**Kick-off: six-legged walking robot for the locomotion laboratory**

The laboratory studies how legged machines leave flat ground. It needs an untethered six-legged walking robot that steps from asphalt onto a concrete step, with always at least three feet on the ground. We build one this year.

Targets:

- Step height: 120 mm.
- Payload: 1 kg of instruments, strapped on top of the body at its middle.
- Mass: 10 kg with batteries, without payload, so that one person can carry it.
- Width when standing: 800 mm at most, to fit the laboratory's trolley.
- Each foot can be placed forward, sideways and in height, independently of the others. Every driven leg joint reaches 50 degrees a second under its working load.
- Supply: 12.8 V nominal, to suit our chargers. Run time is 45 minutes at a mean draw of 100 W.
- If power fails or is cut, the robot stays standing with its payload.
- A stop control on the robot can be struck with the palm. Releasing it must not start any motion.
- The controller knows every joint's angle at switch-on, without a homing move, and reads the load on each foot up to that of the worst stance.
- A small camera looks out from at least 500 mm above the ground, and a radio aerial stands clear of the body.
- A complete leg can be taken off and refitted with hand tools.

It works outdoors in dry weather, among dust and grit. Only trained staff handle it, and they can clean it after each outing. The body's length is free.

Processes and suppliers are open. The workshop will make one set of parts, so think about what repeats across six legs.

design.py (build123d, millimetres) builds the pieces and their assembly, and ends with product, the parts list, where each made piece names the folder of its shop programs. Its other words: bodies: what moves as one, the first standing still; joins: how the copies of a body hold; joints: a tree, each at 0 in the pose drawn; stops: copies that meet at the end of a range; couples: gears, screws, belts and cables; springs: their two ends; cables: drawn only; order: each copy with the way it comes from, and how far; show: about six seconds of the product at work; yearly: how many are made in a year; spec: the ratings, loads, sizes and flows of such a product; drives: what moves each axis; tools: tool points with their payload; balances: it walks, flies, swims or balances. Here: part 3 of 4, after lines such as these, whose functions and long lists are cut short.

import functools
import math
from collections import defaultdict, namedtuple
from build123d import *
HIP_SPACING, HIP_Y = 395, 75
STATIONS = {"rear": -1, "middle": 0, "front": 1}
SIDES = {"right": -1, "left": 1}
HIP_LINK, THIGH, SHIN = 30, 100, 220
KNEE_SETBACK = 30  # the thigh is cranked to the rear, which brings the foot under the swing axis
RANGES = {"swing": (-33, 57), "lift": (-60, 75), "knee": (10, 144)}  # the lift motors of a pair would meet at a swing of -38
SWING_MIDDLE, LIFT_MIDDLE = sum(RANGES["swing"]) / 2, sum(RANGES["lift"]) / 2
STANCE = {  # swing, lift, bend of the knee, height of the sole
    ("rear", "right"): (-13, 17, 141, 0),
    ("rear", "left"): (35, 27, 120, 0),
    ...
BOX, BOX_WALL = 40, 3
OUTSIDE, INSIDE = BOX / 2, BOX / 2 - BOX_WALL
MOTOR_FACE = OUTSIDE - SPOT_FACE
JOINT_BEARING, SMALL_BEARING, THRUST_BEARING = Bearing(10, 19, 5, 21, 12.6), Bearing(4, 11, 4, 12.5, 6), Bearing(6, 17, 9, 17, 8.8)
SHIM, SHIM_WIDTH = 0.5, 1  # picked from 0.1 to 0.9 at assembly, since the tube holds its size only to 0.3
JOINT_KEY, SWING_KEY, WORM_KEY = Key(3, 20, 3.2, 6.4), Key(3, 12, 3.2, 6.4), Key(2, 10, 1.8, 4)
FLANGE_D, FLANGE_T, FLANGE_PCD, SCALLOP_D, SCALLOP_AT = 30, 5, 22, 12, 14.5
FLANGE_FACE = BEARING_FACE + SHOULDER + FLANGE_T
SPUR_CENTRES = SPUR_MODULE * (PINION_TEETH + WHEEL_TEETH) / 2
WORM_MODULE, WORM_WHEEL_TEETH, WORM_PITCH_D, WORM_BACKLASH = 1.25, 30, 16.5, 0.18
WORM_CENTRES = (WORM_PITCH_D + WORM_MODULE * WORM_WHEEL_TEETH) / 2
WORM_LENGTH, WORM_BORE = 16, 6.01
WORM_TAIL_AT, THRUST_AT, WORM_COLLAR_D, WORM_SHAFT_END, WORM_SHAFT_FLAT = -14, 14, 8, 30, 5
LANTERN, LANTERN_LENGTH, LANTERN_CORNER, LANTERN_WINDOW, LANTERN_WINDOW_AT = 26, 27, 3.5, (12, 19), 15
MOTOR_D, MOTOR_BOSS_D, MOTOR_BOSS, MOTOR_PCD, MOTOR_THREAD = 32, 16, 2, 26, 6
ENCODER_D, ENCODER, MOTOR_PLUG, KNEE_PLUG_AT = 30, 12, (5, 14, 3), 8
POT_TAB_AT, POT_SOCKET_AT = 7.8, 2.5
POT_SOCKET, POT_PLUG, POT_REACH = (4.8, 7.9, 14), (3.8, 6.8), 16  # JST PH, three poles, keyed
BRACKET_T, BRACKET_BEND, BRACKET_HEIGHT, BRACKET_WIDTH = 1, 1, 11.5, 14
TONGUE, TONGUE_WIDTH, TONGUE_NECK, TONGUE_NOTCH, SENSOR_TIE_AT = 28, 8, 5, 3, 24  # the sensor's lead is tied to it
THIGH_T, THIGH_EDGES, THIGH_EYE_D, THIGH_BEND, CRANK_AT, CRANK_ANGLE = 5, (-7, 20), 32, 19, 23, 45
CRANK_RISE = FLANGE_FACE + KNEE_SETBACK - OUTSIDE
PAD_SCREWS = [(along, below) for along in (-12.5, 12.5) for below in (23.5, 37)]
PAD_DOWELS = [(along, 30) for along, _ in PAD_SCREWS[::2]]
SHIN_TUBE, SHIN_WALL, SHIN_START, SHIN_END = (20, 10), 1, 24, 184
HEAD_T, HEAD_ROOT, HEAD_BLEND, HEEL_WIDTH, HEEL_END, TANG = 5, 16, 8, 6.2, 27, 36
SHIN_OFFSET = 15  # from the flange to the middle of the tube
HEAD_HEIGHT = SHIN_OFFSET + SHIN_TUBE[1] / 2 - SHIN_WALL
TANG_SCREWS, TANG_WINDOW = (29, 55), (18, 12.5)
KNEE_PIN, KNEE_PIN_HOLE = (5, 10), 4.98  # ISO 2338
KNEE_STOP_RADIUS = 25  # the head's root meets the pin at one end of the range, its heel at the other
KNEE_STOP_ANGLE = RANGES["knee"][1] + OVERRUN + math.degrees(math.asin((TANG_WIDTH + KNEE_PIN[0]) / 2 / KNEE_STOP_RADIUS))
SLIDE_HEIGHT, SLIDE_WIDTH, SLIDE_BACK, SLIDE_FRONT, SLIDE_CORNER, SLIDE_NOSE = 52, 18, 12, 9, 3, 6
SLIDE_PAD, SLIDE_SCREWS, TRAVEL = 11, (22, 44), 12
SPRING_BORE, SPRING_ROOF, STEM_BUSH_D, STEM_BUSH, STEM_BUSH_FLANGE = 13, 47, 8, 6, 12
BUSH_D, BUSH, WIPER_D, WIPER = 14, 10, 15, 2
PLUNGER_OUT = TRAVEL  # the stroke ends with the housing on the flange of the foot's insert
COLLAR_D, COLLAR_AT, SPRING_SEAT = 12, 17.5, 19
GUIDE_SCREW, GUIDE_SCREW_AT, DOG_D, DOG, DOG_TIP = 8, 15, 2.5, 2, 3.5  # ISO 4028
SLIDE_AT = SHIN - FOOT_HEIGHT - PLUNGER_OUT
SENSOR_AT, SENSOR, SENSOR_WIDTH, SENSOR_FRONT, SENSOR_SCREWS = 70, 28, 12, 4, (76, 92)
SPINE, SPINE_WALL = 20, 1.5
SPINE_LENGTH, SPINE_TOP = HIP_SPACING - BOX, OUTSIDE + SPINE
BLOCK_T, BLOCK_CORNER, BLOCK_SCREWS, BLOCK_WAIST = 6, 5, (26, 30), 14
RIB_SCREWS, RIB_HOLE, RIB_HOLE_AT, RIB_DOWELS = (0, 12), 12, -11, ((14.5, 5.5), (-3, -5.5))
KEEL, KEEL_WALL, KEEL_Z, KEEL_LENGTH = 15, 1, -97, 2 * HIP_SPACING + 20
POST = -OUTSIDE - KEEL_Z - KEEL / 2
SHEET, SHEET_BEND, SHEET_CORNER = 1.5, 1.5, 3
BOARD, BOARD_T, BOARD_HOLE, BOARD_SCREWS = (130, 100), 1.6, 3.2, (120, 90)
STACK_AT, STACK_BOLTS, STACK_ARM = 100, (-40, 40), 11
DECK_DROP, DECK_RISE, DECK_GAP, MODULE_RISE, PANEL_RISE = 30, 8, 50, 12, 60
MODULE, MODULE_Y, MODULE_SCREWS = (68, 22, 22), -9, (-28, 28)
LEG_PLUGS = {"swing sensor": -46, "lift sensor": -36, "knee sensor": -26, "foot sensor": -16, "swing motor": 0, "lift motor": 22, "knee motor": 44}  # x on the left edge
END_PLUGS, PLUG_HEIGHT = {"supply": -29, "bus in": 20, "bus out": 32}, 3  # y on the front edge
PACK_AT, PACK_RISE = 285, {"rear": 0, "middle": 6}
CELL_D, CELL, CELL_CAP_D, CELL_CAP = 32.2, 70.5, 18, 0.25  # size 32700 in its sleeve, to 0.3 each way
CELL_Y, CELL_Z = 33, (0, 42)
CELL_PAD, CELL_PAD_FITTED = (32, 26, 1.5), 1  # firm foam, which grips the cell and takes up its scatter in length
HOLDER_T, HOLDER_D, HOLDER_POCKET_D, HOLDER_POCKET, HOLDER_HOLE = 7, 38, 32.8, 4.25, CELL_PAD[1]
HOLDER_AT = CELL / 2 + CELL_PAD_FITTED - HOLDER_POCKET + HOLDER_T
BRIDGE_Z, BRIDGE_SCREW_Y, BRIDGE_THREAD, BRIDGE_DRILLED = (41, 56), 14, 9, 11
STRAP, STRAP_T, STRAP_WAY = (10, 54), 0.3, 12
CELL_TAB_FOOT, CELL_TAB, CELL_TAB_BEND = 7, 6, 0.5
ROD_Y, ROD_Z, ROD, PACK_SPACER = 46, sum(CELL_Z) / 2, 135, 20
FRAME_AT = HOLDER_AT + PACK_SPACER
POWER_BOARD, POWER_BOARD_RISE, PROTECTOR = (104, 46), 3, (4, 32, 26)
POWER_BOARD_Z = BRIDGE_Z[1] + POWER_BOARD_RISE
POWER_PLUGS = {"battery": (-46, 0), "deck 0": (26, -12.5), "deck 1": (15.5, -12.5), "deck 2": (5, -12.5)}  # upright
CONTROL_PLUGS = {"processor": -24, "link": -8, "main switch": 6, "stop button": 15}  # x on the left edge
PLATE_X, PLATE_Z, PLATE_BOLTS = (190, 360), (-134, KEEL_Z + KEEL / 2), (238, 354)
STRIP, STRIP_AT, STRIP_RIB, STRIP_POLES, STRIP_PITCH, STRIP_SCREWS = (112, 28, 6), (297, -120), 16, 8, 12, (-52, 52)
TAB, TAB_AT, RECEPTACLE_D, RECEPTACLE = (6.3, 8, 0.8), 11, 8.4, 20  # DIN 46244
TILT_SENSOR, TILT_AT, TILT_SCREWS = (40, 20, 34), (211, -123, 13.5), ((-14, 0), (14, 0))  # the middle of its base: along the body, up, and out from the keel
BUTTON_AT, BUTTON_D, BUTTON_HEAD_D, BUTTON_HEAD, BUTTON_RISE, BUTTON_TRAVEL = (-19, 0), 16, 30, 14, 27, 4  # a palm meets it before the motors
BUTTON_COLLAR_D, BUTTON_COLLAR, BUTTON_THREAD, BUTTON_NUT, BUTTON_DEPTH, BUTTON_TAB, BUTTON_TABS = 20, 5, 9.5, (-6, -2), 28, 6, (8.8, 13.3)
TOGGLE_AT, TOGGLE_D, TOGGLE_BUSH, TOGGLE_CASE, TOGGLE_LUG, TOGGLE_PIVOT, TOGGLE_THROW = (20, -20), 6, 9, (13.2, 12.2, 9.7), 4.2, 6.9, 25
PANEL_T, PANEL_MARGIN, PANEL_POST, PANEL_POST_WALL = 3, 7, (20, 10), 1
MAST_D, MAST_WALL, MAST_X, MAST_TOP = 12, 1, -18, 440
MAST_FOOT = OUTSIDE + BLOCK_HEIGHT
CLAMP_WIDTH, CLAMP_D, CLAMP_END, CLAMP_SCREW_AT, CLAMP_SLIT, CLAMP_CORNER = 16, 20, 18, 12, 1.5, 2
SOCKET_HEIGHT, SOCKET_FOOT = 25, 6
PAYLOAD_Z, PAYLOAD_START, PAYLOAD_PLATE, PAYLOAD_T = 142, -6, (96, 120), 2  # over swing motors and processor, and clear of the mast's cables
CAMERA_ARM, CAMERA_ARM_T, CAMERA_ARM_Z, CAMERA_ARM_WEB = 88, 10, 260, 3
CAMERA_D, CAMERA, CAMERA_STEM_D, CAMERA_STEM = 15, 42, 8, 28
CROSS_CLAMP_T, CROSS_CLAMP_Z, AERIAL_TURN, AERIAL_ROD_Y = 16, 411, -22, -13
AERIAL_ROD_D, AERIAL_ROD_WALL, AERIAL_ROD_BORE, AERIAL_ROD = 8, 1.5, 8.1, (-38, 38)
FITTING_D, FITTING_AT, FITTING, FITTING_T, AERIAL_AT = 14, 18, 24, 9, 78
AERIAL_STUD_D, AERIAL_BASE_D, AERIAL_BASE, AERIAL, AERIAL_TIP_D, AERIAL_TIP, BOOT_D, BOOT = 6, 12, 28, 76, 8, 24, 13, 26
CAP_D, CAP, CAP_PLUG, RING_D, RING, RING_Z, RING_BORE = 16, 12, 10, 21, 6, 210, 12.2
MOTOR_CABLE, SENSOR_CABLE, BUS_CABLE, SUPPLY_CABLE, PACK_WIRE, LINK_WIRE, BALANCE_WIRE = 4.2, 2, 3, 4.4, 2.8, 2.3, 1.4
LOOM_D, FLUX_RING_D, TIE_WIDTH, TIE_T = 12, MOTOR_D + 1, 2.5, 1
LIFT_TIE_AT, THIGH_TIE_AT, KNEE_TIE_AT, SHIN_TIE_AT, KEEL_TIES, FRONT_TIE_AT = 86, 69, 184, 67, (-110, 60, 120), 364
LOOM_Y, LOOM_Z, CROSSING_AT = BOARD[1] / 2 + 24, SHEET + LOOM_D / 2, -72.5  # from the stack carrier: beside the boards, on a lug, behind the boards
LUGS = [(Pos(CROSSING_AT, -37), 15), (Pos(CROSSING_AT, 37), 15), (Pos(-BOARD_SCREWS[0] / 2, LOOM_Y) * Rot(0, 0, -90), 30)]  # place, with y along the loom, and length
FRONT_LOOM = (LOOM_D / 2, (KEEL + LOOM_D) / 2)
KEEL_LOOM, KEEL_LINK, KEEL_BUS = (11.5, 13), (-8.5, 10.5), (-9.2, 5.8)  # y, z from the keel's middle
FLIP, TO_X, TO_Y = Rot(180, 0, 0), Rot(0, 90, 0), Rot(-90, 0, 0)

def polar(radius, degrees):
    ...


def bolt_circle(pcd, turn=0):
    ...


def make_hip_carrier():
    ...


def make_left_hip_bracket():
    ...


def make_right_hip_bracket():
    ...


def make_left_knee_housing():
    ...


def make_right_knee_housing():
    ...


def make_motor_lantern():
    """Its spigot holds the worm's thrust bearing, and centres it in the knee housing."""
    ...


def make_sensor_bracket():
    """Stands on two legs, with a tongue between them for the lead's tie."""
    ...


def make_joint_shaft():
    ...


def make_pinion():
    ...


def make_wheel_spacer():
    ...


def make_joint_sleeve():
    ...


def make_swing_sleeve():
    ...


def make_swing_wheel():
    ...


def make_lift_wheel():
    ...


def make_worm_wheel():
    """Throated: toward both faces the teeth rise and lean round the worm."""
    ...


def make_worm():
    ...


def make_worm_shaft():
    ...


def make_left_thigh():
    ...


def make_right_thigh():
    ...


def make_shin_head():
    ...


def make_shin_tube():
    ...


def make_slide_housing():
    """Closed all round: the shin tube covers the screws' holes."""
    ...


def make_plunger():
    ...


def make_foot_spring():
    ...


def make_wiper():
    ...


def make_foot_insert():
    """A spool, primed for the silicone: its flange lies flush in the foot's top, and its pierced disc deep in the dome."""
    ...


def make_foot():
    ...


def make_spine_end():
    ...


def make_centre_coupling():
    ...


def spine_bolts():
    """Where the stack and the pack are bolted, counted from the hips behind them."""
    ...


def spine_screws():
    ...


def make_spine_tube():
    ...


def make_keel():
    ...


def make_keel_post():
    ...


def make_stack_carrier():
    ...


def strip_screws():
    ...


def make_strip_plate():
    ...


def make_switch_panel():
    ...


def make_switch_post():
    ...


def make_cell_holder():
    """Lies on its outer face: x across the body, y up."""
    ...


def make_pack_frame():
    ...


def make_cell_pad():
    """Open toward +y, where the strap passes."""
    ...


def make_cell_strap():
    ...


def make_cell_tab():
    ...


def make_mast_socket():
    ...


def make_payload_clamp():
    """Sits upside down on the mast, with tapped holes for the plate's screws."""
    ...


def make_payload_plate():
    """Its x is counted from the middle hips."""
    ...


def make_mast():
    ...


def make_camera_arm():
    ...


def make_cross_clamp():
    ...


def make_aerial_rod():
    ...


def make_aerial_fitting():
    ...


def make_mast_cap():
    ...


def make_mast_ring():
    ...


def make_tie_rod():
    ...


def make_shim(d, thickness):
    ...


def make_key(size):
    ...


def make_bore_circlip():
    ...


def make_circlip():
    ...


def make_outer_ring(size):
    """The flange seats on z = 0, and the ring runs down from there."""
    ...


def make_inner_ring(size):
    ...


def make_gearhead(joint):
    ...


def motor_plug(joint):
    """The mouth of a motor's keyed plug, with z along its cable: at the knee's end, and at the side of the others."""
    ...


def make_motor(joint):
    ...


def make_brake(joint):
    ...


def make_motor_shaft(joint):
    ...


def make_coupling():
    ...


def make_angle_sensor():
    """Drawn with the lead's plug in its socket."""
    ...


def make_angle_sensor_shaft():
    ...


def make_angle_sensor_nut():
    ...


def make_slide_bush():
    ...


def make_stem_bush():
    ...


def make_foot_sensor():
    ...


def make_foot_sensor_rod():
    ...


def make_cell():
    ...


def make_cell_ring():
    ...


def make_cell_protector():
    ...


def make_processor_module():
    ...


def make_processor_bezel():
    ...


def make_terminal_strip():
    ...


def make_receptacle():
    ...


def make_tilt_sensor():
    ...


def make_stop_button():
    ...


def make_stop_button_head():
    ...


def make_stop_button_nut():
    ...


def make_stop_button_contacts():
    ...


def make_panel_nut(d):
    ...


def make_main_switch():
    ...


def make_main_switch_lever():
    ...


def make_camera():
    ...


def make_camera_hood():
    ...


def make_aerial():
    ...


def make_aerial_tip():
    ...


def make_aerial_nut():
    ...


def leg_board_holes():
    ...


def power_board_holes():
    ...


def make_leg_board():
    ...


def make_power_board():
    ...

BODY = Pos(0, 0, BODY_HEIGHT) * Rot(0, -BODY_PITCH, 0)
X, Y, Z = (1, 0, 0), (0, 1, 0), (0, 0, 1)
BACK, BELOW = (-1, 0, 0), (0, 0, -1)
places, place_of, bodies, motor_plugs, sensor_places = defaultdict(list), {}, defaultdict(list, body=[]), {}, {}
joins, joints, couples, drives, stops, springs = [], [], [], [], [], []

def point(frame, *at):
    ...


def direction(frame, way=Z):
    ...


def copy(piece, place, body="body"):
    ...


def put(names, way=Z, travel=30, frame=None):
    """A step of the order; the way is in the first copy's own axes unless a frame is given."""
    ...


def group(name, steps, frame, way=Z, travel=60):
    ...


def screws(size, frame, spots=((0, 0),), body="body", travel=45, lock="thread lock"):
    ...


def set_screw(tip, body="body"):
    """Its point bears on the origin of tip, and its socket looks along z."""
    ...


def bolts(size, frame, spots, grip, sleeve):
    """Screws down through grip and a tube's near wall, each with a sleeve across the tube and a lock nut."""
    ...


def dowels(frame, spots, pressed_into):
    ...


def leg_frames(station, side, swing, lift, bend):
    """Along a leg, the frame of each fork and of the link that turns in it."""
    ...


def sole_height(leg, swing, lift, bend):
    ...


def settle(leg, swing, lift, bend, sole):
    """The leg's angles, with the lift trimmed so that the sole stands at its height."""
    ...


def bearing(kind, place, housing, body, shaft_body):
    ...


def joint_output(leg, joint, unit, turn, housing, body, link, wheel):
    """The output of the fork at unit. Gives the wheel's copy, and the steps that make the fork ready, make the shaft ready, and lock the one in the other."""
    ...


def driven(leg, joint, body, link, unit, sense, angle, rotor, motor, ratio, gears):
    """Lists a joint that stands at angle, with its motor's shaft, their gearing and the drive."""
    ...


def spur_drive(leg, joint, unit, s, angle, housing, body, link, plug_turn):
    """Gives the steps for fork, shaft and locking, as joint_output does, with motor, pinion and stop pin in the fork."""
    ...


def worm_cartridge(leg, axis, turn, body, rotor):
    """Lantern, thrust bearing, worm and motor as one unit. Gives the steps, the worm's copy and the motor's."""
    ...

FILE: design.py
def knee_drive(leg, side, frames, bend):
    """The thigh with the knee's housing, worm and motor."""
    s, unit, body, link, rotor = SIDES[side], frames["knee"], f"{leg} thigh", f"{leg} shin", f"{leg} knee worm"
    turn = s * (bend - 90) - 90  # the hub's set screw looks out of the fork when the knee is square
    axis = unit * Pos(-WORM_CENTRES, 0) * Rot(-s * 90, 0, 0)
    thigh = copy(f"{side.capitalize()} thigh", frames["thigh"] * Pos(0, 0, -FLANGE_FACE - THIGH_T), body)
    housing = copy(f"{side.capitalize()} knee housing", unit, body)
    stop = copy("Knee stop pin", place_of[thigh] * Pos(THIGH, 0, CRANK_RISE + THIGH_T - KNEE_PIN[1]) * Pos(polar(KNEE_STOP_RADIUS, s * KNEE_STOP_ANGLE)), body)
    joins.append([stop, thigh, "press"])
    steps = put(thigh) + put(stop, BELOW, 15) + dowels(unit * Pos(0, 0, -OUTSIDE - THIGH_T), [(-below, along) for along, below in PAD_DOWELS], thigh) + put(housing)
    steps += screws("M4x8", unit * Pos(0, 0, -INSIDE), [(-below, along) for along, below in PAD_SCREWS], body, 50)
    steps += put(bearing("Small", axis * FLIP * Pos(0, 0, OUTSIDE), housing, body, rotor), Z, 10)
    cartridge, worm, motor = worm_cartridge(leg, axis, s * WORM_WHEEL_TEETH * turn % 360, body, rotor)
    steps += group(f"{leg} knee motor", cartridge, axis, Z, 45) + screws("M3x35", axis * Pos(0, 0, INSIDE) * FLIP, bolt_circle(MOTOR_PCD), body, 75)
    wheel, ready, shaft, lock = joint_output(leg, "knee", unit, turn, housing, body, link, "Worm wheel")
    driven(leg, "knee", body, link, unit, s, bend, rotor, motor, -s * WORM_WHEEL_TEETH, [worm, wheel])
    return steps + ready + group(f"{leg} knee shaft", shaft, unit, BELOW, 50) + lock


def lower_leg(leg, colour, frames):
    """The shin with its sprung foot and the sensor that reads it."""
    shin, foot, slide = f"{leg} shin", f"{leg} foot", frames["slide"]
    flange = frames["shin"] * Pos(0, 0, -FLANGE_FACE) * FLIP
    head, tube = copy("Shin head", flange, shin), copy("Shin tube", flange * Pos(0, 0, SHIN_OFFSET), shin)
    housing, bush, wiper = copy("Slide housing", slide, shin), copy("Slide bush", slide * Pos(0, 0, WIPER), shin), copy("Wiper", slide, shin)
    guide, spring = copy("Stem bush", slide * Pos(0, 0, SLIDE_HEIGHT), shin), copy("Foot spring", slide * Pos(0, 0, SPRING_SEAT), shin)
    sensor, rod = copy("Foot sensor", slide, shin), copy("Foot sensor rod", slide, foot)
    back = slide * Rot(0, 0, 180)
    plunger, dog = copy("Plunger", back, foot), copy("Guide screw, thread lock", back * Pos(DOG_TIP, 0, GUIDE_SCREW_AT) * TO_X, shin)
    insert, dome = (copy(piece, slide * Pos(0, 0, -PLUNGER_OUT), foot) for piece in ("Foot insert", f"{colour} foot"))
    joins.extend([[bush, housing, "press"], [guide, housing, "press"], [wiper, housing, "glue"], [dome, insert, "overmould"]])
    joins.append([tube, head, "glue"])  # epoxy fills the play round the tang
    joins.extend([[insert, plunger, "glue"], [rod, plunger, "glue"], [dog, housing, "glue"]])  # screwed in with medium thread lock
    joints.append({"name": foot, "type": "slide", "on": shin, "moves": foot, "at": point(slide, 0, 0, WIPER + BUSH / 2), "axis": direction(slide), "range": [0, TRAVEL]})
    stops.extend([{"joint": foot, "at": 0, "between": [plunger, dog]}, {"joint": foot, "at": TRAVEL, "between": [insert, housing]}])
    springs.append({"copy": spring, "from": [foot, point(slide, 0, 0, SPRING_SEAT)], "to": [shin, point(slide, 0, 0, SPRING_ROOF)]})
    ankle = put(housing) + put(guide, Z, 10) + put(spring, BELOW, 50) + put(plunger, BELOW, 60) + put(dog, Z, 10) + put(bush, BELOW) + put(wiper, BELOW)
    ankle += group(foot, put(insert) + put(dome, BELOW), slide, BELOW, 15) + put([sensor, rod], Z, 10)
    wall = place_of[tube] * Pos(0, 0, SHIN_WALL - SHIN_TUBE[1] / 2)
    steps = put(head) + put(tube, X, 40) + screws("M3x8", flange * Pos(0, 0, HEAD_HEIGHT + SHIN_WALL), [(x, 0) for x in TANG_SCREWS], shin, 15)
    return steps + group(f"{leg} ankle", ankle, slide, X, 30) + screws("M3x6", wall, [(SLIDE_AT - z, 0) for z in SLIDE_SCREWS + SENSOR_SCREWS], shin, 20)


def build_leg(station, side, carrier):
    """A leg is built on the bench, from its swing shaft to its foot, and plugs into its carrier from below. Gives the carrier's steps and the leg's."""
    s, leg, (swing, lift, bend) = SIDES[side], f"{station} {side}", POSE[station, side]
    frames, hip, thigh, shin = FRAMES[station, side], f"{leg} hip", f"{leg} thigh", f"{leg} shin"
    swing_drive, steps, swing_lock = spur_drive(leg, "swing", frames["carrier"], s, swing, carrier, "body", hip, s * 90)
    bracket = copy(f"{side.capitalize()} hip bracket", frames["hip"], hip)
    steps += put(bracket, BELOW, 10, frames["swing"])
    steps += screws("M4x8", frames["swing"] * Rot(0, 0, s * SWING_MIDDLE) * Pos(0, 0, -FLANGE_FACE - BOX_WALL) * FLIP, bolt_circle(FLANGE_PCD), hip, 50)
    lift_drive, shaft, lock = spur_drive(leg, "lift", frames["hip"], s, lift, bracket, hip, thigh, s * (90 if station == "front" else -90))
    steps += lift_drive + group(f"{leg} lift shaft", shaft, frames["hip"], BELOW, 50) + lock
    steps += group(thigh, knee_drive(leg, side, frames, bend), frames["thigh"], BELOW, 10)
    steps += screws("M4x10", frames["thigh"] * Rot(0, 0, s * LIFT_MIDDLE) * Pos(0, 0, -FLANGE_FACE - THIGH_T) * FLIP, bolt_circle(FLANGE_PCD), thigh, 15)
    steps += group(shin, lower_leg(leg, FOOT_COLOURS[station], frames), frames["shin"], BELOW, 10)
    steps += screws("M4x10", frames["shin"] * Pos(0, 0, -FLANGE_FACE - HEAD_T) * FLIP, bolt_circle(FLANGE_PCD), shin, 25)
    return swing_drive, group(f"{leg} leg", steps, frames["carrier"], BELOW, 50) + swing_lock


def build_frame():
    """Carriers with their swing drives, spine, keel and terminal strip. Gives these steps and the legs'."""
    steps, legs, blocks = [], [], {}
    for station in ("middle", "rear", "front"):
        i = STATIONS[station]
        at = BODY * Pos(i * HIP_SPACING, 0) * Rot(0, 0, 180 * (i > 0))
        carrier = copy("Hip carrier", at * Rot(0, 0, 90))
        block = blocks[station] = copy("Spine end" if i else "Centre coupling", at * Pos(0, 0, OUTSIDE))
        hips = put(carrier) + put(copy("Keel post", at * Pos(0, 0, -OUTSIDE - POST)), BELOW) + screws("M4x10", at * Pos(0, 0, -INSIDE), travel=50)
        spots = [(x * BLOCK_SCREWS[0] / 2, y * BLOCK_SCREWS[1] / 2) for x in (-1, 1) for y in (-1, 1)]
        hips += dowels(at * Pos(0, 0, INSIDE), RIB_DOWELS, carrier) + put(block) + screws("M4x10", at * Pos(0, 0, INSIDE) * FLIP, spots, travel=50)
        for side in SIDES:
            swing_drive, leg = build_leg(station, side, carrier)
            hips += swing_drive
            legs += leg
        if i:
            half = BODY * Pos(min(i, 0) * HIP_SPACING, 0, OUTSIDE)
            tube = copy("Spine tube", half * Pos(0, 0, SPINE / 2))
            # Epoxy fills the play round each spigot and carries the spine's twist, 7 N m at 0.5 MPa; the screws hold it while it sets
            joins.extend([tube, spigot, "glue"] for spigot in (blocks["middle"], block))
            steps += put(tube, (i, 0, 0)) + group(f"{station} hips", hips, BODY, (i, 0, 0), 30)
            steps += screws("M4x8", half * FLIP, [(x, 0) for x in spine_screws()], travel=15)
        else:
            steps += hips
    steps += put(copy("Keel", BODY * Pos(0, 0, KEEL_Z)), BELOW)
    steps += screws("M4x8", BODY * Pos(0, 0, KEEL_Z + KEEL / 2 - KEEL_WALL) * FLIP, [(i * HIP_SPACING, 0) for i in STATIONS.values()], travel=25)
    strip = copy("Terminal strip", STRIP_PLATE * Pos(*STRIP_AT, SHEET))
    plate = put(copy("Strip plate", STRIP_PLATE)) + put(strip) + screws("M3x6", STRIP_PLATE * FLIP, [(x, -y) for x, y in strip_screws()], travel=15)
    plate += put(copy("Tilt sensor", TILT_SEAT)) + screws("M3x6", TILT_SEAT * Pos(0, 0, -SHEET) * FLIP, TILT_SCREWS, travel=15)
    steps += group("strip", plate, STRIP_PLATE, Z, 30) + bolts("M3x25", STRIP_PLATE * Pos(0, 0, SHEET), [(x, KEEL_Z) for x in PLATE_BOLTS], SHEET + KEEL_WALL, KEEL)
    sleeves = [copy(f"{'Red' if 2 * k < STRIP_POLES else 'Blue'} crimp terminal", receptacle_place(k)) for k in range(STRIP_POLES)]
    joins.extend([sleeve, strip, "press"] for sleeve in sleeves)  # sprung contacts that are pushed on by hand
    return steps + put(sleeves, Z, 15), legs


def receptacle_place(pole):
    return STRIP_PLATE * Pos(*STRIP_AT, SHEET) * Pos((pole - (STRIP_POLES - 1) / 2) * STRIP_PITCH, TAB[1] / 2, TAB_AT) * Rot(-90, 0, 0)


def stack_place(station):
    return BODY * Pos(STATIONS[station] * HIP_SPACING + STACK_AT, 0, SPINE_TOP)


def pack_place(station):
    return BODY * Pos(STATIONS[station] * HIP_SPACING + PACK_AT, 0, SPINE_TOP + PACK_RISE[station])


def build_stack(station):
    at, (corners, posts) = stack_place(station), leg_board_holes()
    low, middle, top = (at * Pos(0, 0, z) for z in DECKS)

    def standoffs(length, frame, spots=corners):
        return [copy(f"Standoff {length}", frame * Pos(*spot)) for spot in spots]

    steps = put(copy("Stack carrier", at)) + bolts("M3x30", at * Pos(0, 0, SHEET), [(x, 0) for x in STACK_BOLTS], SHEET + SPINE_WALL, SPINE)
    steps += put(standoffs(DECK_RISE, at * Pos(0, 0, SHEET))) + put(standoffs(DECK_DROP, low * Pos(0, 0, BOARD_T)), BELOW)
    steps += put(copy("Leg board", low), BELOW) + screws("M3x6", low * FLIP, corners, travel=15)
    steps += put(copy("Leg board", middle)) + put(standoffs(DECK_GAP, middle * Pos(0, 0, BOARD_T)))
    module = top * Pos(0, MODULE_Y, BOARD_T + MODULE_RISE)
    deck = put([copy("Processor module", module), copy("Processor bezel", module)]) + put(standoffs(MODULE_RISE, module * FLIP, [(x, 0) for x in MODULE_SCREWS]))
    deck += put(copy("Leg board", top), BELOW) + screws("M3x6", top * FLIP, [(x, -y) for x, y in posts], travel=15)
    return steps + group(f"{station} top deck", deck, at, Z, 30) + screws("M3x6", top * Pos(0, 0, BOARD_T), corners, travel=15)

def build_pack(station):
    at, rise, rods = pack_place(station), PACK_RISE[station], [(-ROD_Y, ROD_Z), (ROD_Y, ROD_Z)]
    rear, front = at * Rot(0, 0, 180), at
    across = Plane.YZ.location

    def padded_holder(end):
        holder = copy("Cell holder", end * across * Pos(0, 0, -HOLDER_AT))
        pads = [copy("Cell pad", end * across * Pos(y, z, -CELL / 2 - CELL_PAD[2]) * Rot(0, 0, 180 * (z > ROD_Z))) for y in (-CELL_Y, CELL_Y) for z in CELL_Z]
        joins.extend([pad, holder, "glue"] for pad in pads)
        return group(f"padded {holder}", put(holder) + put(pads, Z, 10), end, BACK, 45)

    # The inner nuts keep the holders apart, so that the rods squeeze the pads by a third and no more
    pack = put([copy("Tie rod", at * across * Pos(*rod, ROD / 2)) for rod in rods])
    for end in (front, rear):
        pack += put([copy("Lock nut M3", end * across * Pos(*rod, HOLDER_AT - HOLDER_T) * FLIP) for rod in rods], BELOW, 45)
    pack += padded_holder(front)
    for y in (-CELL_Y, CELL_Y):
        cells = [copy("Cell", at * across * Pos(y, z)) for z in CELL_Z]
        rings = [[copy("Cell ring", place_of[cell] * end * Pos(0, 0, CELL / 2 - CELL_CAP)) for cell in cells] for end in (Pos(), FLIP)]
        joins.extend([ring, cell, "glue"] for pair in rings for ring, cell in zip(pair, cells))
        strap = copy("Cell strap", at * across * Pos(y, ROD_Z, CELL / 2))
        tabs = [copy("Cell tab", rear * across * Pos(-y, z, CELL / 2)) for z in CELL_Z]
        # The leads are soldered to tabs and straps and sleeved before these are spot-welded to the cells; the sleeves are left out
        joins.extend([strip, cell, "weld"] for tab, cell in zip(tabs, cells) for strip in (strap, tab))
        pack += group(f"cells of {strap}", put(cells) + put(rings[0]) + put(rings[1]) + put(strap) + put(tabs), at, X, 30)
    pack += padded_holder(rear)
    for end in (front, rear):
        frame = copy("Pack frame", end * Pos(FRAME_AT, 0))
        pack += put([copy(f"Spacer {PACK_SPACER}", end * across * Pos(*rod, HOLDER_AT)) for rod in rods]) + put(frame, X)
        pack += put([copy("Lock nut M3", end * across * Pos(*rod, FRAME_AT + SHEET)) for rod in rods], Z, 12)
    protector = copy("Cell protector", rear * Pos(FRAME_AT, 0, ROD_Z))
    joins.append([protector, frame, "glue"])  # in its insulating sleeve, on adhesive tape
    spots = [(x - PACK_AT, y) for x, y in spine_bolts()[1]]
    steps = put([copy(f"Spacer {rise}", at * Pos(*spot, -rise)) for spot in spots]) if rise else []
    steps += group(f"{station} pack", pack + put(protector, Z, 60), at, Z, 40)
    steps += bolts("M3x35" if rise else "M3x30", at * Pos(0, 0, SHEET), spots, SHEET + rise + SPINE_WALL, SPINE)
    board = at * Pos(0, 0, POWER_BOARD_Z)
    steps += put([copy(f"Spacer {POWER_BOARD_RISE}", at * Pos(*hole, BRIDGE_Z[1])) for hole in power_board_holes()], Z, 10)
    return steps + put(copy("Power board", board)) + screws("M3x12", board * Pos(0, 0, BOARD_T), power_board_holes(), travel=15, lock="nylon patch")


def build_switches():
    button, toggle = PANEL * Pos(*BUTTON_AT, PANEL_T), PANEL * Pos(*TOGGLE_AT)
    stop = [copy("Stop button", button), copy("Stop button head", button, "stop button")]
    switch = [copy("Main switch", toggle), copy("Main switch lever", toggle, "main switch")]
    joints.append({"name": "stop button", "type": "slide", "on": "body", "moves": "stop button", "at": point(button, 0, 0, BUTTON_COLLAR),
                   "axis": direction(button, BELOW), "range": [0, BUTTON_TRAVEL], "holds_by": stop})
    joints.append({"name": "main switch", "type": "hinge", "on": "body", "moves": "main switch", "at": point(toggle, 0, 0, TOGGLE_PIVOT),
                   "axis": direction(toggle, Y), "range": [0, TOGGLE_THROW], "holds_by": switch})
    panel = put(copy("Switch panel", PANEL)) + put(stop) + put(copy("Stop button nut", PANEL * Pos(*BUTTON_AT, -BUTTON_NUT[1])), BELOW) + put(copy("Stop button contacts", button), BELOW)
    panel += [{"put": switch, "path": [direction(PANEL, (0, 0, -TOGGLE_BUSH - 0.5)), direction(PANEL, (4, 0, -18))]}]
    panel += put(copy("Main switch nut", toggle * Pos(0, 0, PANEL_T)))
    steps = put(copy("Switch post", PANEL * Pos(sum(RIB_SCREWS) / 2, 0) * Rot(0, 0, 90) * TO_X), BACK)
    return steps + group("switches", panel, PANEL, Z, 40) + screws("M3x70", PANEL * Pos(0, 0, PANEL_T), [(x, 0) for x in RIB_SCREWS], travel=75)


def build_mast():
    socket, mast = (copy(piece, MAST * Pos(0, 0, MAST_FOOT)) for piece in ("Mast socket", "Mast"))
    ring, cap = copy("Mast ring", MAST * Pos(0, 0, RING_Z + RING) * FLIP), copy("Mast cap", MAST * Pos(0, 0, MAST_TOP))
    arm, clamp = copy("Camera arm", MAST * Pos(0, 0, CAMERA_ARM_Z) * Rot(0, 0, 180)), copy("Cross clamp", CROSS_CLAMP)
    rod, fitting = copy("Aerial rod", AERIAL_ARM * TO_X), copy("Aerial fitting", AERIAL_ARM)
    grip = copy("Payload clamp", MAST * Pos(0, 0, PAYLOAD_Z) * FLIP)
    joins.extend([[socket, mast, "clamp"], [grip, mast, "clamp"], [arm, mast, "clamp"], [clamp, mast, "clamp"], [cap, mast, "glue"], [fitting, rod, "glue"]])

    def clamp_screw(name, height):
        return screws("M3x16", place_of[name] * Pos(-CLAMP_SCREW_AT, CLAMP_WIDTH / 2, height / 2) * Rot(-90, 0, 0), travel=20)

    steps = put(socket) + screws("M3x12", BODY * Pos(0, 0, MAST_FOOT + SOCKET_FOOT), [(x, 0) for x in RIB_SCREWS])
    steps += put(mast) + clamp_screw(socket, SOCKET_HEIGHT)
    steps += put(grip, BELOW, MAST_TOP - PAYLOAD_Z + SOCKET_HEIGHT + 5) + clamp_screw(grip, SOCKET_HEIGHT)
    steps += put(ring, BELOW, MAST_TOP - RING_Z + 5)
    steps += put(set_screw(place_of[ring] * Pos(MAST_D / 2, 0, RING / 2) * TO_X), Z, 10)
    steps += put(arm, Z, MAST_TOP - CAMERA_ARM_Z + 5) + clamp_screw(arm, CAMERA_ARM_T)
    end = place_of[arm] * Pos(CAMERA_ARM, 0)
    steps += put([copy(piece, end * Pos(0, 0, CAMERA_ARM_WEB)) for piece in ("Camera", "Camera hood")]) + screws("M3x8", end * FLIP, travel=15)
    steps += put(clamp, Z, 40) + clamp_screw(clamp, CROSS_CLAMP_T) + put(cap)
    steps += group("aerial arm", put(rod) + put(fitting, X), AERIAL_ARM, X)
    steps += put(set_screw(AERIAL_ARM * Pos(0, 0, AERIAL_ROD_D / 2)), Z, 10)
    foot = AERIAL_ARM * Pos(AERIAL_AT, 0, FITTING_T / 2)
    aerial = [copy("Aerial", foot), copy("Aerial tip", foot)]
    joins.append([*aerial, "press"])
    return steps + put(aerial) + put(copy("Aerial nut", foot * Pos(0, 0, -FITTING_T) * FLIP), Z, 15)


# Swing: 11 mN m lasting at 5,000 rpm, 150:1 at 70% and 3:1 at 95%: 3.3 N m, 67 deg/s. Without power its brake holds 0.03 x 450 = 13.5 N m.
# Lift: 22 mN m at 6,000 rpm, 190:1 at 70% and 3:1 at 95%: 8.3 N m, 63 deg/s. Without power its brake holds 0.03 x 570 = 17 N m.
# Knee: 22 mN m at 8,400 rpm, 28:1 at 80% and 30:1 at 39% (lead 4.3 degrees, friction 0.11): 5.8 N m, 60 deg/s. It locks itself; the gear motor's drag of 0.06 N m keeps it so when shaken.
# At its current limit it gives 8.1 N m, and 11.2 when freshly greased, to a wheel that is rated 12.
# On a tripod, with harness and payload, the lone leg's lift bears up to 6.9 N m, and the rear right knee as it stands 5.0.
# The teeth run open, in a tacky open-gear grease that suits bronze; they are brushed and greased after each outing.
TORQUES, JOINT_SPEED, FOOT_LOAD = {"swing": (3, 6), "lift": (8, 12), "knee": (5.5, 8)}, 60, 65
VOLTS, BRAKE_WATTS = 12.8, 1.5
SHUNTS = {"swing": 240, "lift": 120, "knee": 105}  # milliohms: 1.04, 2.08 and 2.38 A, the peak torques at 20, 17 and 13 mN m an ampere
FOOT_COLOURS = {"rear": "Green", "middle": "Red", "front": "Yellow"}
DECKS = (-DECK_DROP - BOARD_T, SHEET + DECK_RISE, SHEET + DECK_RISE + BOARD_T + DECK_GAP)
STRIP_PLATE = BODY * Pos(0, -KEEL / 2) * Rot(90, 0, 0)
TILT_SEAT = STRIP_PLATE * Pos(TILT_AT) * TO_Y
PANEL = BODY * Pos(-HIP_SPACING, 0, MAST_FOOT + PANEL_RISE)
MAST = BODY * Pos(MAST_X, 0)
CROSS_CLAMP = MAST * Pos(0, 0, CROSS_CLAMP_Z) * Rot(0, 0, AERIAL_TURN)
AERIAL_ARM = CROSS_CLAMP * Pos(0, AERIAL_ROD_Y, CROSS_CLAMP_T / 2)
POSE = {leg: settle(leg, *stance) for leg, stance in STANCE.items()}
FRAMES = {leg: leg_frames(*leg, *angles) for leg, angles in POSE.items()}

order, leg_steps = build_frame()
order += leg_steps + build_mast() + build_switches()
for half_body in PACK_RISE:
    order += build_pack(half_body) + build_stack(half_body)


# ---------------------------------------------------------------- harness

BLACK, WHITE, RED, ORANGE, YELLOW, GREEN = "black rubber", "#e6dfd2 plastic", "#b02a24 plastic", "#d9692a plastic", "#d8b422 plastic", "#8fcf86 plastic"
LEG_LOOM = {  # diameter, finish, place in the loom's section
    "swing motor": (MOTOR_CABLE, BLACK, polar(2.6, 90)), "lift motor": (MOTOR_CABLE, BLACK, polar(2.6, 210)), "knee motor": (MOTOR_CABLE, BLACK, polar(2.6, 330)),
    "swing sensor": (SENSOR_CABLE, WHITE, polar(3.7, 30)), "lift sensor": (SENSOR_CABLE, WHITE, polar(3.7, 150)),
    "knee sensor": (SENSOR_CABLE, ORANGE, polar(3.7, 270)), "foot sensor": (SENSOR_CABLE, RED, polar(4.9, 292)),
}
cables = []


def way(frame, *corners, body="body", s=1):
    """Corners of a cable's way in that frame; s = -1 mirrors them for a right leg."""
    return [(body, (frame * Pos(x, s * y, z)).position) for x, y, z in corners]


def strand(loom, across, up):
    """The way of one cable in a loom."""
    corners, side = [], Vector(1, 2, 3)
    for i, (body, at) in enumerate(loom):
        along = (loom[min(i + 1, len(loom) - 1)][1] - loom[max(i - 1, 0)][1]).normalized()
        side = (side - along * side.dot(along)).normalized()
        corners.append((body, at + side * across + along.cross(side) * up))
    return corners


def cable(d, finish, corners):
    """Lays a cable along the corners, each rounded as far as its neighbours allow. It crosses a joint in the first bend of the next link."""
    runs = [b[1] - a[1] for a, b in zip(corners, corners[1:])]
    room = [run.length / (2 if 0 < i < len(runs) - 1 else 1) for i, run in enumerate(runs)]
    ways = [run.normalized() for run in runs]
    spots = [(*corners[0], ways[0])]
    for i, (body, at) in enumerate(corners[1:-1]):
        reach = min(room[i], room[i + 1])
        spots += [(corners[i][0], at - ways[i] * reach, ways[i]), (body, at + ways[i + 1] * reach, ways[i + 1])]
    spots.append((*corners[-1], ways[-1]))
    kept = spots[:1]
    for spot in spots[1:-1]:
        if min((spot[1] - other[1]).length for other in (kept[-1], spots[-1])) > d:
            kept.append(spot)
    through = [[body, [round(v, 2) for v in at], [round(v, 4) for v in heading]] for body, at, heading in kept + spots[-1:]]
    cables.append({"d": d, "finish": finish, "through": through})


def deck_place(station, deck):
    return stack_place(station) * Pos(0, 0, DECKS[deck] + BOARD_T + PLUG_HEIGHT)


def end_plug(station, deck, name, lead=16):
    return way(deck_place(station, deck) * Pos(BOARD[0] / 2, END_PLUGS[name]), (0, 0, 0), (lead, 0, 0))


def power_plug(station, name, lead=14):
    return way(pack_place(station) * Pos(*POWER_PLUGS[name], POWER_BOARD_Z + BOARD_T), (0, 0, PLUG_HEIGHT), (0, 0, PLUG_HEIGHT + lead))


def control_plug(station, name, lead=12):
    return way(pack_place(station) * Pos(CONTROL_PLUGS[name], POWER_BOARD[1] / 2, POWER_BOARD_Z + BOARD_T + PLUG_HEIGHT), (0, 0, 0), (0, lead, 0))


def on_keel(place, *along):
    return way(BODY * Pos(0, place[0], KEEL_Z + place[1]), *[(x, 0, 0) for x in along])


def tie(piece, place, body, around):
    name = copy(piece, place, body)
    others = [other for other in bodies[body] if other.startswith(around + "-")]
    joins.append([name, min(others, key=lambda other: (place_of[other].position - place.position).length), "tie"])
    order.append({"put": [name], "in_place": "tied"})


def module_plug(station, end, y, z, lead=12):
    return way(stack_place(station) * Pos(end * MODULE[0] / 2, MODULE_Y + y, DECKS[2] + BOARD_T + MODULE_RISE + z), (0, 0, 0), (end * lead, 0, 0))


def wire_leg(station, side):
    s, leg, frames = SIDES[side], f"{station} {side}", FRAMES[station, side]

    def on(link, frame, *corners):
        return way(frames[frame], *corners, body=f"{leg} {link}" if link else "body", s=s)

    def plug(joint, lead):
        mouth, body = motor_plugs[leg, joint]
        return way(mouth, (0, 0, 0), (0, 0, lead), body=body)

    def sensor_lead(joint):
        """From the plug down to the bracket's tongue, and through its tie."""
        top, body = sensor_places[leg, joint]
        tie("Sensor cable tie", top * Pos(SENSOR_TIE_AT, 0) * Plane.YZ.location, body, "Sensor bracket")
        return way(top, (POT_REACH, 0, POT_SOCKET_AT), (SENSOR_TIE_AT - 4, 0, SENSOR_CABLE / 2), (SENSOR_TIE_AT + 12, 0, SENSOR_CABLE / 2), body=body)

    lug, knee_end = OUTSIDE + BRACKET_HEIGHT + POT_SOCKET_AT, THIGH + MOTOR_FACE + LANTERN_LENGTH - motor_plug("knee").position.Z
    sensor_top, tube_face = SLIDE_AT - SENSOR_AT - SENSOR, (SHIN_TUBE[1] + SENSOR_CABLE) / 2 - FLANGE_FACE - SHIN_OFFSET
    tied, beside = (FLUX_RING_D + LOOM_D) / 2 - SPUR_CENTRES, KNEE_SETBACK + (FLUX_RING_D + MOTOR_CABLE) / 2
    tie("Hip cable tie", frames["hip"] * Pos(-SPUR_CENTRES, 0, LIFT_TIE_AT), f"{leg} hip", "Lift motor")
    tie("Knee cable tie", frames["thigh"] * Pos(KNEE_TIE_AT, s * WORM_CENTRES, KNEE_SETBACK) * Rot(0, -90, 0), f"{leg} thigh", "Knee motor")
    tie("Shin cable tie", frames["shin"] * Pos(SHIN_TIE_AT, 0, -FLANGE_FACE - SHIN_OFFSET) * Plane.YZ.location, f"{leg} shin", "Shin tube")
    edge, plate = THIGH_EDGES[0] - SENSOR_CABLE / 2, KNEE_SETBACK - OUTSIDE - THIGH_T / 2
    tie("Thigh cable tie", frames["thigh"] * Pos(THIGH_TIE_AT, 0, plate) * Rot(0, 0, 90 - s * 90) * Plane.YZ.location, f"{leg} thigh", f"{side.capitalize()} thigh")
    loom = on("thigh", "thigh", (60, 8, 62)) + on("hip", "hip", (tied, 0, 62), (tied, 0, 118))
    starts = {  # the way to the loom, and the corner at which it joins
        "knee motor": (plug("knee", 18) + on("thigh", "thigh", (knee_end + 18, -8, beside), (knee_end - 16, -4, beside), (KNEE_TIE_AT + 16, WORM_CENTRES, beside),
                                             (KNEE_TIE_AT - 30, WORM_CENTRES, beside), (125, WORM_CENTRES, 56), (96, WORM_CENTRES, 58)), 0),
        "knee sensor": (sensor_lead("knee") + on("thigh", "knee", (36, -24, lug)), 0),
        "foot sensor": (on("shin", "shin", (sensor_top, 0, -30), (sensor_top - 5, 0, -30), (SHIN_TIE_AT + 7, 0, tube_face), (SHIN_TIE_AT - 15, 0, tube_face), (42, -15, -35), (26, -12, -56))
                        + on("thigh", "thigh", (THIGH, 0, -42), (90, -32, -24), (84, -30, plate), (THIGH_TIE_AT + 11, edge, plate), (THIGH_TIE_AT - 11, edge, plate), (72, -6, 52)), 0),
        "lift sensor": (sensor_lead("lift") + on("hip", "hip", (34, 0, 56)), 1),
    }
    cap, can = motor_plugs[leg, "knee"][0] * Pos(-KNEE_PLUG_AT, 0, -MOTOR_PLUG[2]), -ENCODER - 2
    for turn, finish in ((90, ORANGE), (180, GREEN)):  # the knee motor's own leads, from its brushes to the board under the cap
        loop = [(MOTOR_D / 2, 0, can), (MOTOR_D / 2 + 6, 0, can), (MOTOR_D / 2 + 6, 0, 6), (ENCODER_D / 3, 0, 6), (ENCODER_D / 3, 0, 0)]
        cable(BALANCE_WIRE, finish, way(cap * Rot(0, 0, s * turn), *loop, body=f"{leg} thigh"))
    droop = plug("swing", 20)
    if station == "front":  # under the hip to the keel, and along it to the lowest board of a stack
        board = deck_place("middle" if s > 0 else "rear", 0)
        loom += on("hip", "hip", (0, 46, 112)) + on("hip", "carrier", (24, 8, -92)) + on(None, "carrier", (-24, -8, -92))
        loom += on_keel((s * FRONT_LOOM[0], FRONT_LOOM[1]), FRONT_TIE_AT + 20, FRONT_TIE_AT - 20)
        if s > 0:
            loom += way(BODY, (280, 24, -88), (205, 40, -70), (190, LOOM_Y, 13))
        else:
            loom += on_keel(KEEL_LOOM, 260, -200) + way(BODY, (-272, 6, -82), (-256, 26, -26), (-192, 60, -22), (-200, LOOM_Y + 2, 15))
        starts["lift motor"] = (plug("lift", 36), 4)
        starts["swing motor"] = (droop + on(None, "carrier", (-40, 42, 40), (-62, 24, -26), (-62, 4, -48)), 6)
        starts["swing sensor"] = (sensor_lead("swing") + on(None, "carrier", (32, 26, lug), (-54, 26, 28), (-56, 26, -26), (-58, 8, -48)), 6)
    else:  # in a loop to the top of the swing axis, and over the stack carrier's lugs to its board
        board, stack = deck_place(station, 1 if s > 0 else 2), stack_place(station)
        loom += on("hip", "swing", (48, 132, -5), (30, 62, 48))
        if s > 0:
            loom += on("hip", "carrier", (0, 22, 62)) + way(stack, (-80, LOOM_Y, LOOM_Z))
        else:
            loom += on(None, "carrier", (12, 0, 62)) + way(stack, (CROSSING_AT, -62, LOOM_Z), (CROSSING_AT, 60, LOOM_Z), (-92, 68, 36), (-84, LOOM_Y, 66))
        fixed = [body for body, _ in loom].index("body")
        starts["lift motor"] = (plug("lift", 18), 3)
        starts["swing motor"] = (droop + on(None, "carrier", (-SPUR_CENTRES, 42, 52), (4, 40, 50)), fixed)
        starts["swing sensor"] = (sensor_lead("swing") + on(None, "carrier", (26, 32, 56), (4, 22, 62)), fixed)
    for name, (d, finish, place) in LEG_LOOM.items():
        start, corner = starts[name]
        cable(d, finish, start + strand(loom, *place)[corner:] + way(board * Pos(LEG_PLUGS[name], 0), (0, LOOM_Y + place[0], place[1]), (0, BOARD[1] / 2, 0)))


def wire_pack(station, finish, slack=()):
    """slack: for the lowest boards, the loops in which their supply cables hang."""
    at, cap, tab, guard = pack_place(station), CELL / 2, -CELL / 2 - CELL_TAB, PROTECTOR[0] - FRAME_AT
    (low, high), edge = CELL_Z, PROTECTOR[1] / 2
    cable(PACK_WIRE, BLACK, way(at, (tab, -CELL_Y, low), (tab - 10, -CELL_Y, low), (tab - 9, -12, low + 12), (tab - 9, 12, low + 12), (tab - 10, CELL_Y, low), (tab, CELL_Y, low)))
    cable(BALANCE_WIRE, WHITE, way(at, (tab, CELL_Y, low - 3), (guard - 2, CELL_Y, low - 3), (guard - 2, 28, ROD_Z - 11), (guard - 2, edge, ROD_Z - 11)))  # middle tap
    cable(BALANCE_WIRE, WHITE, way(at, (guard, 0, ROD_Z + 9), (-24, 0, ROD_Z + 9), (0, 0, high), (0, CELL_Y - CELL_D / 2, high)))  # thermistor, taped to a cell
    for s, colour in ((-1, RED), (1, BLACK)):
        cable(PACK_WIRE, colour, way(at, (tab, CELL_Y, high), (guard - 2, CELL_Y, high), (guard - 2, CELL_Y, ROD_Z - 4), (guard - 2, edge, ROD_Z - 4), s=s))
        cable(BALANCE_WIRE, WHITE, way(at, (cap + STRAP_T, CELL_Y, high - 11), (cap + 13, CELL_Y, high - 11), (cap + 13, 3, ROD_Z), (guard, 3, ROD_Z), s=s))
        x, y = POWER_PLUGS["battery"]
        cable(PACK_WIRE, colour, way(at, (guard - 2, edge, ROD_Z + 9), (guard - 2, 28, ROD_Z + 9), (x, 28, 88), (x, y + 3.6, 88), (x, y + 3.6, POWER_BOARD_Z + BOARD_T + PLUG_HEIGHT), s=s))
    for deck in range(len(DECKS)):
        drop = way(at, (-74 - 3 * deck, -36 + 5 * deck, 80), (-84 - 2 * deck, -48 + 5 * deck, DECKS[deck] + 5)) if deck < 2 else way(at, (-50, -24, 84))
        if deck < len(slack):
            drop[1:] = way(BODY, *slack[deck])
        cable(SUPPLY_CABLE, finish, power_plug(station, f"deck {deck}", 18 + 2 * deck) + drop + end_plug(station, deck, "supply", 14)[::-1])


def wire_links():
    """Four wires from each power board to the terminal strip, and the switches' cables."""
    looms = {"rear": way(BODY, (-198, 36, 105), (-200, -30, 70), (-215, -24, -45), (-180, -10, -84)) + on_keel(KEEL_LINK, -140, 150) + way(BODY, (190, -12, -45), (250, -18, -42)),
             "middle": way(BODY, (200, 36, 111), (204, -24, 70), (215, -20, -40), (250, -20, -68))}
    for pole in range(STRIP_POLES):
        station = "middle" if pole % 2 else "rear"
        terminal = way(receptacle_place(pole), (0, 0, RECEPTACLE + 22), (0, 0, RECEPTACLE))
        cable(LINK_WIRE, BLACK, control_plug(station, "link", 16) + strand(looms[station], *polar(1.7, 90 * (pole // 2))) + terminal)
    toggle = PANEL * Pos(*TOGGLE_AT, -TOGGLE_CASE[2] - TOGGLE_LUG)
    button = PANEL * Pos(*BUTTON_AT, PANEL_T) * Pos(BUTTON_TABS[0] / 2, BUTTON_TABS[1] / 2, -BUTTON_DEPTH - BUTTON_TAB)
    for name, lugs, x, y, lead in (("main switch", toggle, 12, -14, 22), ("stop button", button, -8, 14, 25)):
        run = way(BODY, (x - HIP_SPACING, y, 32), (-190, y, 32), (-186, y, 70), (-184, POWER_BOARD[1] / 2 + lead, 104))
        cable(SENSOR_CABLE, RED, way(lugs, (0, 0, 0), (0, 0, -7)) + run + control_plug("rear", name, lead)[::-1])


def wire_bus():
    for station in PACK_RISE:
        cable(BUS_CABLE, BLACK, module_plug(station, 1, 5, 6) + way(deck_place(station, 2), (86, -4, 16)) + end_plug(station, 2, "bus in", 20)[::-1])
        for deck in (2, 1):
            cable(BUS_CABLE, BLACK, end_plug(station, deck, "bus out") + end_plug(station, deck - 1, "bus in")[::-1])
        cable(SENSOR_CABLE, RED, module_plug(station, 1, -5, 14, 30) + way(pack_place(station), (-70, 28, 64)) + control_plug(station, "processor", 9)[::-1])
    for station, x, run in (("rear", -10, way(BODY, (-205, 14, -45), (-175, -14, -70)) + on_keel(KEEL_BUS, -135, 150) + way(BODY, (175, -16, -72))), ("middle", 10, way(BODY, (200, 5, -30)))):
        port = way(TILT_SEAT * Pos(x, 0, TILT_SENSOR[2]), (0, 0, 16), (0, 0, 0))
        cable(BUS_CABLE, BLACK, end_plug(station, 0, "bus out") + run + port)


def wire_mast():
    stem = CAMERA_ARM_Z + CAMERA_ARM_T + 4
    down = way(MAST, (-30, 0, stem), (-12, -18, stem), (0, -13, RING_Z + 10), (4, -14, 165), (4, -14, 112))
    cable(SENSOR_CABLE, ORANGE, way(MAST, (CAMERA_STEM_D / 2 - CAMERA_ARM, 0, stem)) + down + module_plug("middle", -1, -5, 8)[::-1])
    boot = AERIAL_ARM * Pos(AERIAL_AT, 0, -FITTING_T / 2 - BOOT)
    hang = way(MAST, (38, -32, 310), (32, -24, 232), (-28, -16, 226), (-26, 16, 232), (12, 12, 222), (4, 14, 165), (4, 14, 118))
    cable(SENSOR_CABLE, YELLOW, way(boot, (0, 0, 0), (0, 0, -15)) + hang + module_plug("middle", -1, 5, 14)[::-1])


# Rails, in each half of the body:
#   pack: four LiFePO4 cells, 12.8 V 6 Ah, through the protection module (three taps and a thermistor) to the power board, 2.5 mm2; its plug also takes the charger
#   motors and brakes: 12.8 V, 4 A walking and 18 A peak, through the 20 A fuse and the 35 A relay; to each of three leg boards 6 A peak, a 7 A fuse and four twisted 0.75 mm2 wires: motors, ground, logic, stop loop
#   logic: 12.8 V 0.5 A, through a 2 A fuse, a diode and the main switch; in the same cables to the leg boards, and by its own to the processor
#   sensors: 5 V 0.1 A from each leg board's converter
# The stop button cuts the coils of both relays and drains the motor rails; either processor's watchdog opens the relay of its half; logic stays on.
# Each brake has two switches in series: the controller's, and one that only the stop loop holds on. A comparator drops the second when the motor rail is under 9.2 V.
# So after a stop, an open relay or a blown fuse the brakes close within 20 ms without the firmware, and a loaded lift sinks 0.1 degree at most.
# Releasing the button starts nothing: a relay closes only after the reset button on its board has charged the rail to 86% of the pack's voltage.
# Four 1.5 mm2 wires from each power board's screw plug meet on the terminal strip's jumpered pairs: switch feed, logic, stop loop, ground.
# Each leg has a board with three bridges that SHUNTS limit (top: right leg, middle: left leg, lowest: a front leg).
#   swing, lift and knee motor with its encoder: a six-core black cable to its bridge and counter inputs
#   swing and lift brakes: two more cores in their motors' cables, each pair to a switch on the board
#   swing, lift and knee angle sensor, foot sensor: a thin three-core cable, tied on each link that it passes, to an analogue input; a broken core reads beyond the joint's range
# RS-485 with logic supply: rear processor, rear boards, tilt sensor, front boards, front processor. Camera and aerial: front processor.
for leg_station, leg_side in STANCE:
    wire_leg(leg_station, leg_side)
for keel_x in KEEL_TIES:
    tie("Keel cable tie", BODY * Pos(keel_x, 0, KEEL_Z) * Plane.YZ.location, "body", "Keel")
tie("Front cable tie", BODY * Pos(FRONT_TIE_AT, 0, KEEL_Z) * Plane.YZ.location, "body", "Keel")
for half_body in PACK_RISE:
    for lug_place, _ in LUGS:
        tie("Stack cable tie", stack_place(half_body) * lug_place * Plane.XZ.location, "body", "Stack carrier")
wire_pack("rear", BLACK)
wire_pack("middle", WHITE, [[(182, -60, 56), (160, -63, 2), (90, -63, -8), (90, -30, -14), (179, -29, -16)], [(188, -56, 56), (170, -58, 4), (200, -40, 4), (198, -31, 54)]])
wire_links()
wire_bus()
wire_mast()

# The payload's plate goes on last, since it covers boards and plugs
payload_seat = BODY * Pos(0, 0, PAYLOAD_Z)
order += put(copy("Payload plate", payload_seat)) + screws("M3x8", payload_seat * Pos(0, 0, PAYLOAD_T), [(x, 0) for x in RIB_SCREWS])



TRIPOD = {leg: STATIONS[leg[0]] % 2 == (SIDES[leg[1]] > 0) for leg in STANCE}
STRIDE, STEP_LIFT, STEP_REACH = 10, 40, 15


def stride(raised, phase, lifted):
    """One tripod swings forward to phase while the other pushes back."""
    move = {}
    for leg, (swing, lift, bend) in POSE.items():
        ahead = STRIDE * phase * (1 if TRIPOD[leg] == raised else -1)
        up, out = (STEP_LIFT, STEP_REACH) if lifted and TRIPOD[leg] == raised else (0, 0)
        while sole_height(leg, swing + ahead, lift + up, bend - out) < STANCE[leg][3] - 0.01:
            out -= 0.25
        move.update({f"{leg[0]} {leg[1]} {joint}": angle for joint, angle in zip(RANGES, (ahead, up, -out))})
    return {"move": move, "seconds": 0.7}


show = [stride(True, 0.5, True), stride(True, 1, False), stride(False, 0, True), stride(False, 1, False), stride(True, -0.5, True), stride(True, 0, False),
        {"move": {"front right lift": 60, "front right knee": -68, "front right swing": 34}, "seconds": 1.2},
        {"move": {"front right lift": 0, "front right knee": 0, "front right swing": 0}, "seconds": 1.2}]


def copies(piece, shape):
    return [place * shape for place in places[piece]]


if __name__ == "__main__":
    assembly = Compound(children=[
        *copies("Hip carrier", make_hip_carrier()),  # Hip carrier
        *copies("Spine end", make_spine_end()),  # Spine end
        *copies("Centre coupling", make_centre_coupling()),  # Centre coupling
        *copies("Spine tube", make_spine_tube()),  # Spine tube
        *copies("Keel", make_keel()),  # Keel
        *copies("Keel post", make_keel_post()),  # Keel post
        *copies("Left hip bracket", make_left_hip_bracket()),  # Left hip bracket
        *copies("Right hip bracket", make_right_hip_bracket()),  # Right hip bracket
        *copies("Left thigh", make_left_thigh()),  # Left thigh
        *copies("Right thigh", make_right_thigh()),  # Right thigh
        *copies("Left knee housing", make_left_knee_housing()),  # Left knee housing
        *copies("Right knee housing", make_right_knee_housing()),  # Right knee housing
        *copies("Motor lantern", make_motor_lantern()),  # Motor lantern
        *copies("Sensor bracket", make_sensor_bracket()),  # Sensor bracket
        *copies("Joint shaft", make_joint_shaft()),  # Joint shaft
        *copies("Pinion", make_pinion()),  # Pinion
        *copies("Wheel spacer", make_wheel_spacer()),  # Wheel spacer
        *copies("Joint sleeve", make_joint_sleeve()),  # Joint sleeve
        *copies("Swing sleeve", make_swing_sleeve()),  # Swing sleeve
        *copies("Swing wheel", make_swing_wheel()),  # Swing wheel
        *copies("Lift wheel", make_lift_wheel()),  # Lift wheel
        *copies("Worm wheel", make_worm_wheel()),  # Worm wheel
        *copies("Worm", make_worm()),  # Worm
        *copies("Worm shaft", make_worm_shaft()),  # Worm shaft
        *copies("Shin head", make_shin_head()),  # Shin head
        *copies("Shin tube", make_shin_tube()),  # Shin tube
        *copies("Slide housing", make_slide_housing()),  # Slide housing
        *copies("Plunger", make_plunger()),  # Plunger
        *copies("Foot spring", make_foot_spring()),  # Foot spring
        *copies("Wiper", make_wiper()),  # Wiper
        *copies("Foot insert", make_foot_insert()),  # Foot insert
        *copies("Green foot", make_foot()),  # Green foot
        *copies("Red foot", make_foot()),  # Red foot
        *copies("Yellow foot", make_foot()),  # Yellow foot
        *copies("Stack carrier", make_stack_carrier()),  # Stack carrier
        *copies("Leg board", make_leg_board()),  # Leg board
        *copies("Power board", make_power_board()),  # Power board
        *copies("Cell holder", make_cell_holder()),  # Cell holder
        *copies("Pack frame", make_pack_frame()),  # Pack frame
        *copies("Cell pad", make_cell_pad()),  # Cell pad
        *copies("Cell strap", make_cell_strap()),  # Cell strap
        *copies("Cell tab", make_cell_tab()),  # Cell tab
        *copies("Strip plate", make_strip_plate()),  # Strip plate
        *copies("Switch panel", make_switch_panel()),  # Switch panel
        *copies("Switch post", make_switch_post()),  # Switch post
        *copies("Mast socket", make_mast_socket()),  # Mast socket
        *copies("Payload clamp", make_payload_clamp()),  # Payload clamp
        *copies("Payload plate", make_payload_plate()),  # Payload plate
        *copies("Mast", make_mast()),  # Mast
        *copies("Mast ring", make_mast_ring()),  # Mast ring
        *copies("Mast cap", make_mast_cap()),  # Mast cap
        *copies("Camera arm", make_camera_arm()),  # Camera arm
        *copies("Cross clamp", make_cross_clamp()),  # Cross clamp
        *copies("Aerial rod", make_aerial_rod()),  # Aerial rod
        *copies("Aerial fitting", make_aerial_fitting()),  # Aerial fitting
        *copies("Swing gearhead", make_gearhead("swing")),  # Swing gearhead
        *copies("Swing motor", make_motor("swing")),  # Swing motor
        *copies("Swing motor shaft", make_motor_shaft("swing")),  # Swing motor shaft
        *copies("Swing brake", make_brake("swing")),  # Swing brake
        *copies("Lift gearhead", make_gearhead("lift")),  # Lift gearhead
        *copies("Lift motor", make_motor("lift")),  # Lift motor
        *copies("Lift motor shaft", make_motor_shaft("lift")),  # Lift motor shaft
        *copies("Lift brake", make_brake("lift")),  # Lift brake
        *copies("Knee gearhead", make_gearhead("knee")),  # Knee gearhead
        *copies("Knee motor", make_motor("knee")),  # Knee motor
        *copies("Knee motor shaft", make_motor_shaft("knee")),  # Knee motor shaft
        *copies("Joint bearing outer ring", make_outer_ring(JOINT_BEARING)),  # Joint bearing outer ring
        *copies("Joint bearing inner ring", make_inner_ring(JOINT_BEARING)),  # Joint bearing inner ring
        *copies("Small bearing outer ring", make_outer_ring(SMALL_BEARING)),  # Small bearing outer ring
        *copies("Small bearing inner ring", make_inner_ring(SMALL_BEARING)),  # Small bearing inner ring
        *copies("Thrust bearing outer ring", make_outer_ring(THRUST_BEARING)),  # Thrust bearing outer ring
        *copies("Thrust bearing inner ring", make_inner_ring(THRUST_BEARING)),  # Thrust bearing inner ring
        *copies("Coupling", make_coupling()),  # Coupling
        *copies("Angle sensor", make_angle_sensor()),  # Angle sensor
        *copies("Angle sensor shaft", make_angle_sensor_shaft()),  # Angle sensor shaft
        *copies("Angle sensor nut", make_angle_sensor_nut()),  # Angle sensor nut
        *copies("Slide bush", make_slide_bush()),  # Slide bush
        *copies("Stem bush", make_stem_bush()),  # Stem bush
        *copies("Pinion bush", make_stem_bush()),  # Pinion bush
        *copies("Foot sensor", make_foot_sensor()),  # Foot sensor
        *copies("Foot sensor rod", make_foot_sensor_rod()),  # Foot sensor rod
        *copies("Cell", make_cell()),  # Cell
        *copies("Cell ring", make_cell_ring()),  # Cell ring
        *copies("Cell protector", make_cell_protector()),  # Cell protector
        *copies("Processor module", make_processor_module()),  # Processor module
        *copies("Processor bezel", make_processor_bezel()),  # Processor bezel
        *copies("Terminal strip", make_terminal_strip()),  # Terminal strip
        *copies("Tilt sensor", make_tilt_sensor()),  # Tilt sensor
        *copies("Stop button", make_stop_button()),  # Stop button
        *copies("Stop button head", make_stop_button_head()),  # Stop button head
        *copies("Stop button contacts", make_stop_button_contacts()),  # Stop button contacts
        *copies("Main switch", make_main_switch()),  # Main switch
        *copies("Main switch lever", make_main_switch_lever()),  # Main switch lever
        *copies("Camera", make_camera()),  # Camera
        *copies("Camera hood", make_camera_hood()),  # Camera hood
        *copies("Aerial", make_aerial()),  # Aerial
        *copies("Aerial tip", make_aerial_tip()),  # Aerial tip

        *copies("Aerial nut", make_aerial_nut()),  # Aerial nut
        *copies("Circlip", make_circlip()),  # Circlip
        *copies("Bore circlip", make_bore_circlip()),  # Bore circlip
        *copies("Tie rod", make_tie_rod()),  # Tie rod
        *copies("Red crimp terminal", make_receptacle()),  # Red crimp terminal
        *copies("Blue crimp terminal", make_receptacle()),  # Blue crimp terminal
        *copies("Stop button nut", make_stop_button_nut()),  # Stop button nut
        *copies("Main switch nut", make_panel_nut(TOGGLE_D)),  # Main switch nut
        *copies("Joint shim", make_shim(JOINT_BEARING.bore, SHIM)),  # Joint shim
        *copies("Worm spacer", make_shim(THRUST_BEARING.bore, THRUST_AT - WORM_LENGTH / 2)),  # Worm spacer
        *copies("Joint key", make_key(JOINT_KEY)),  # Joint key
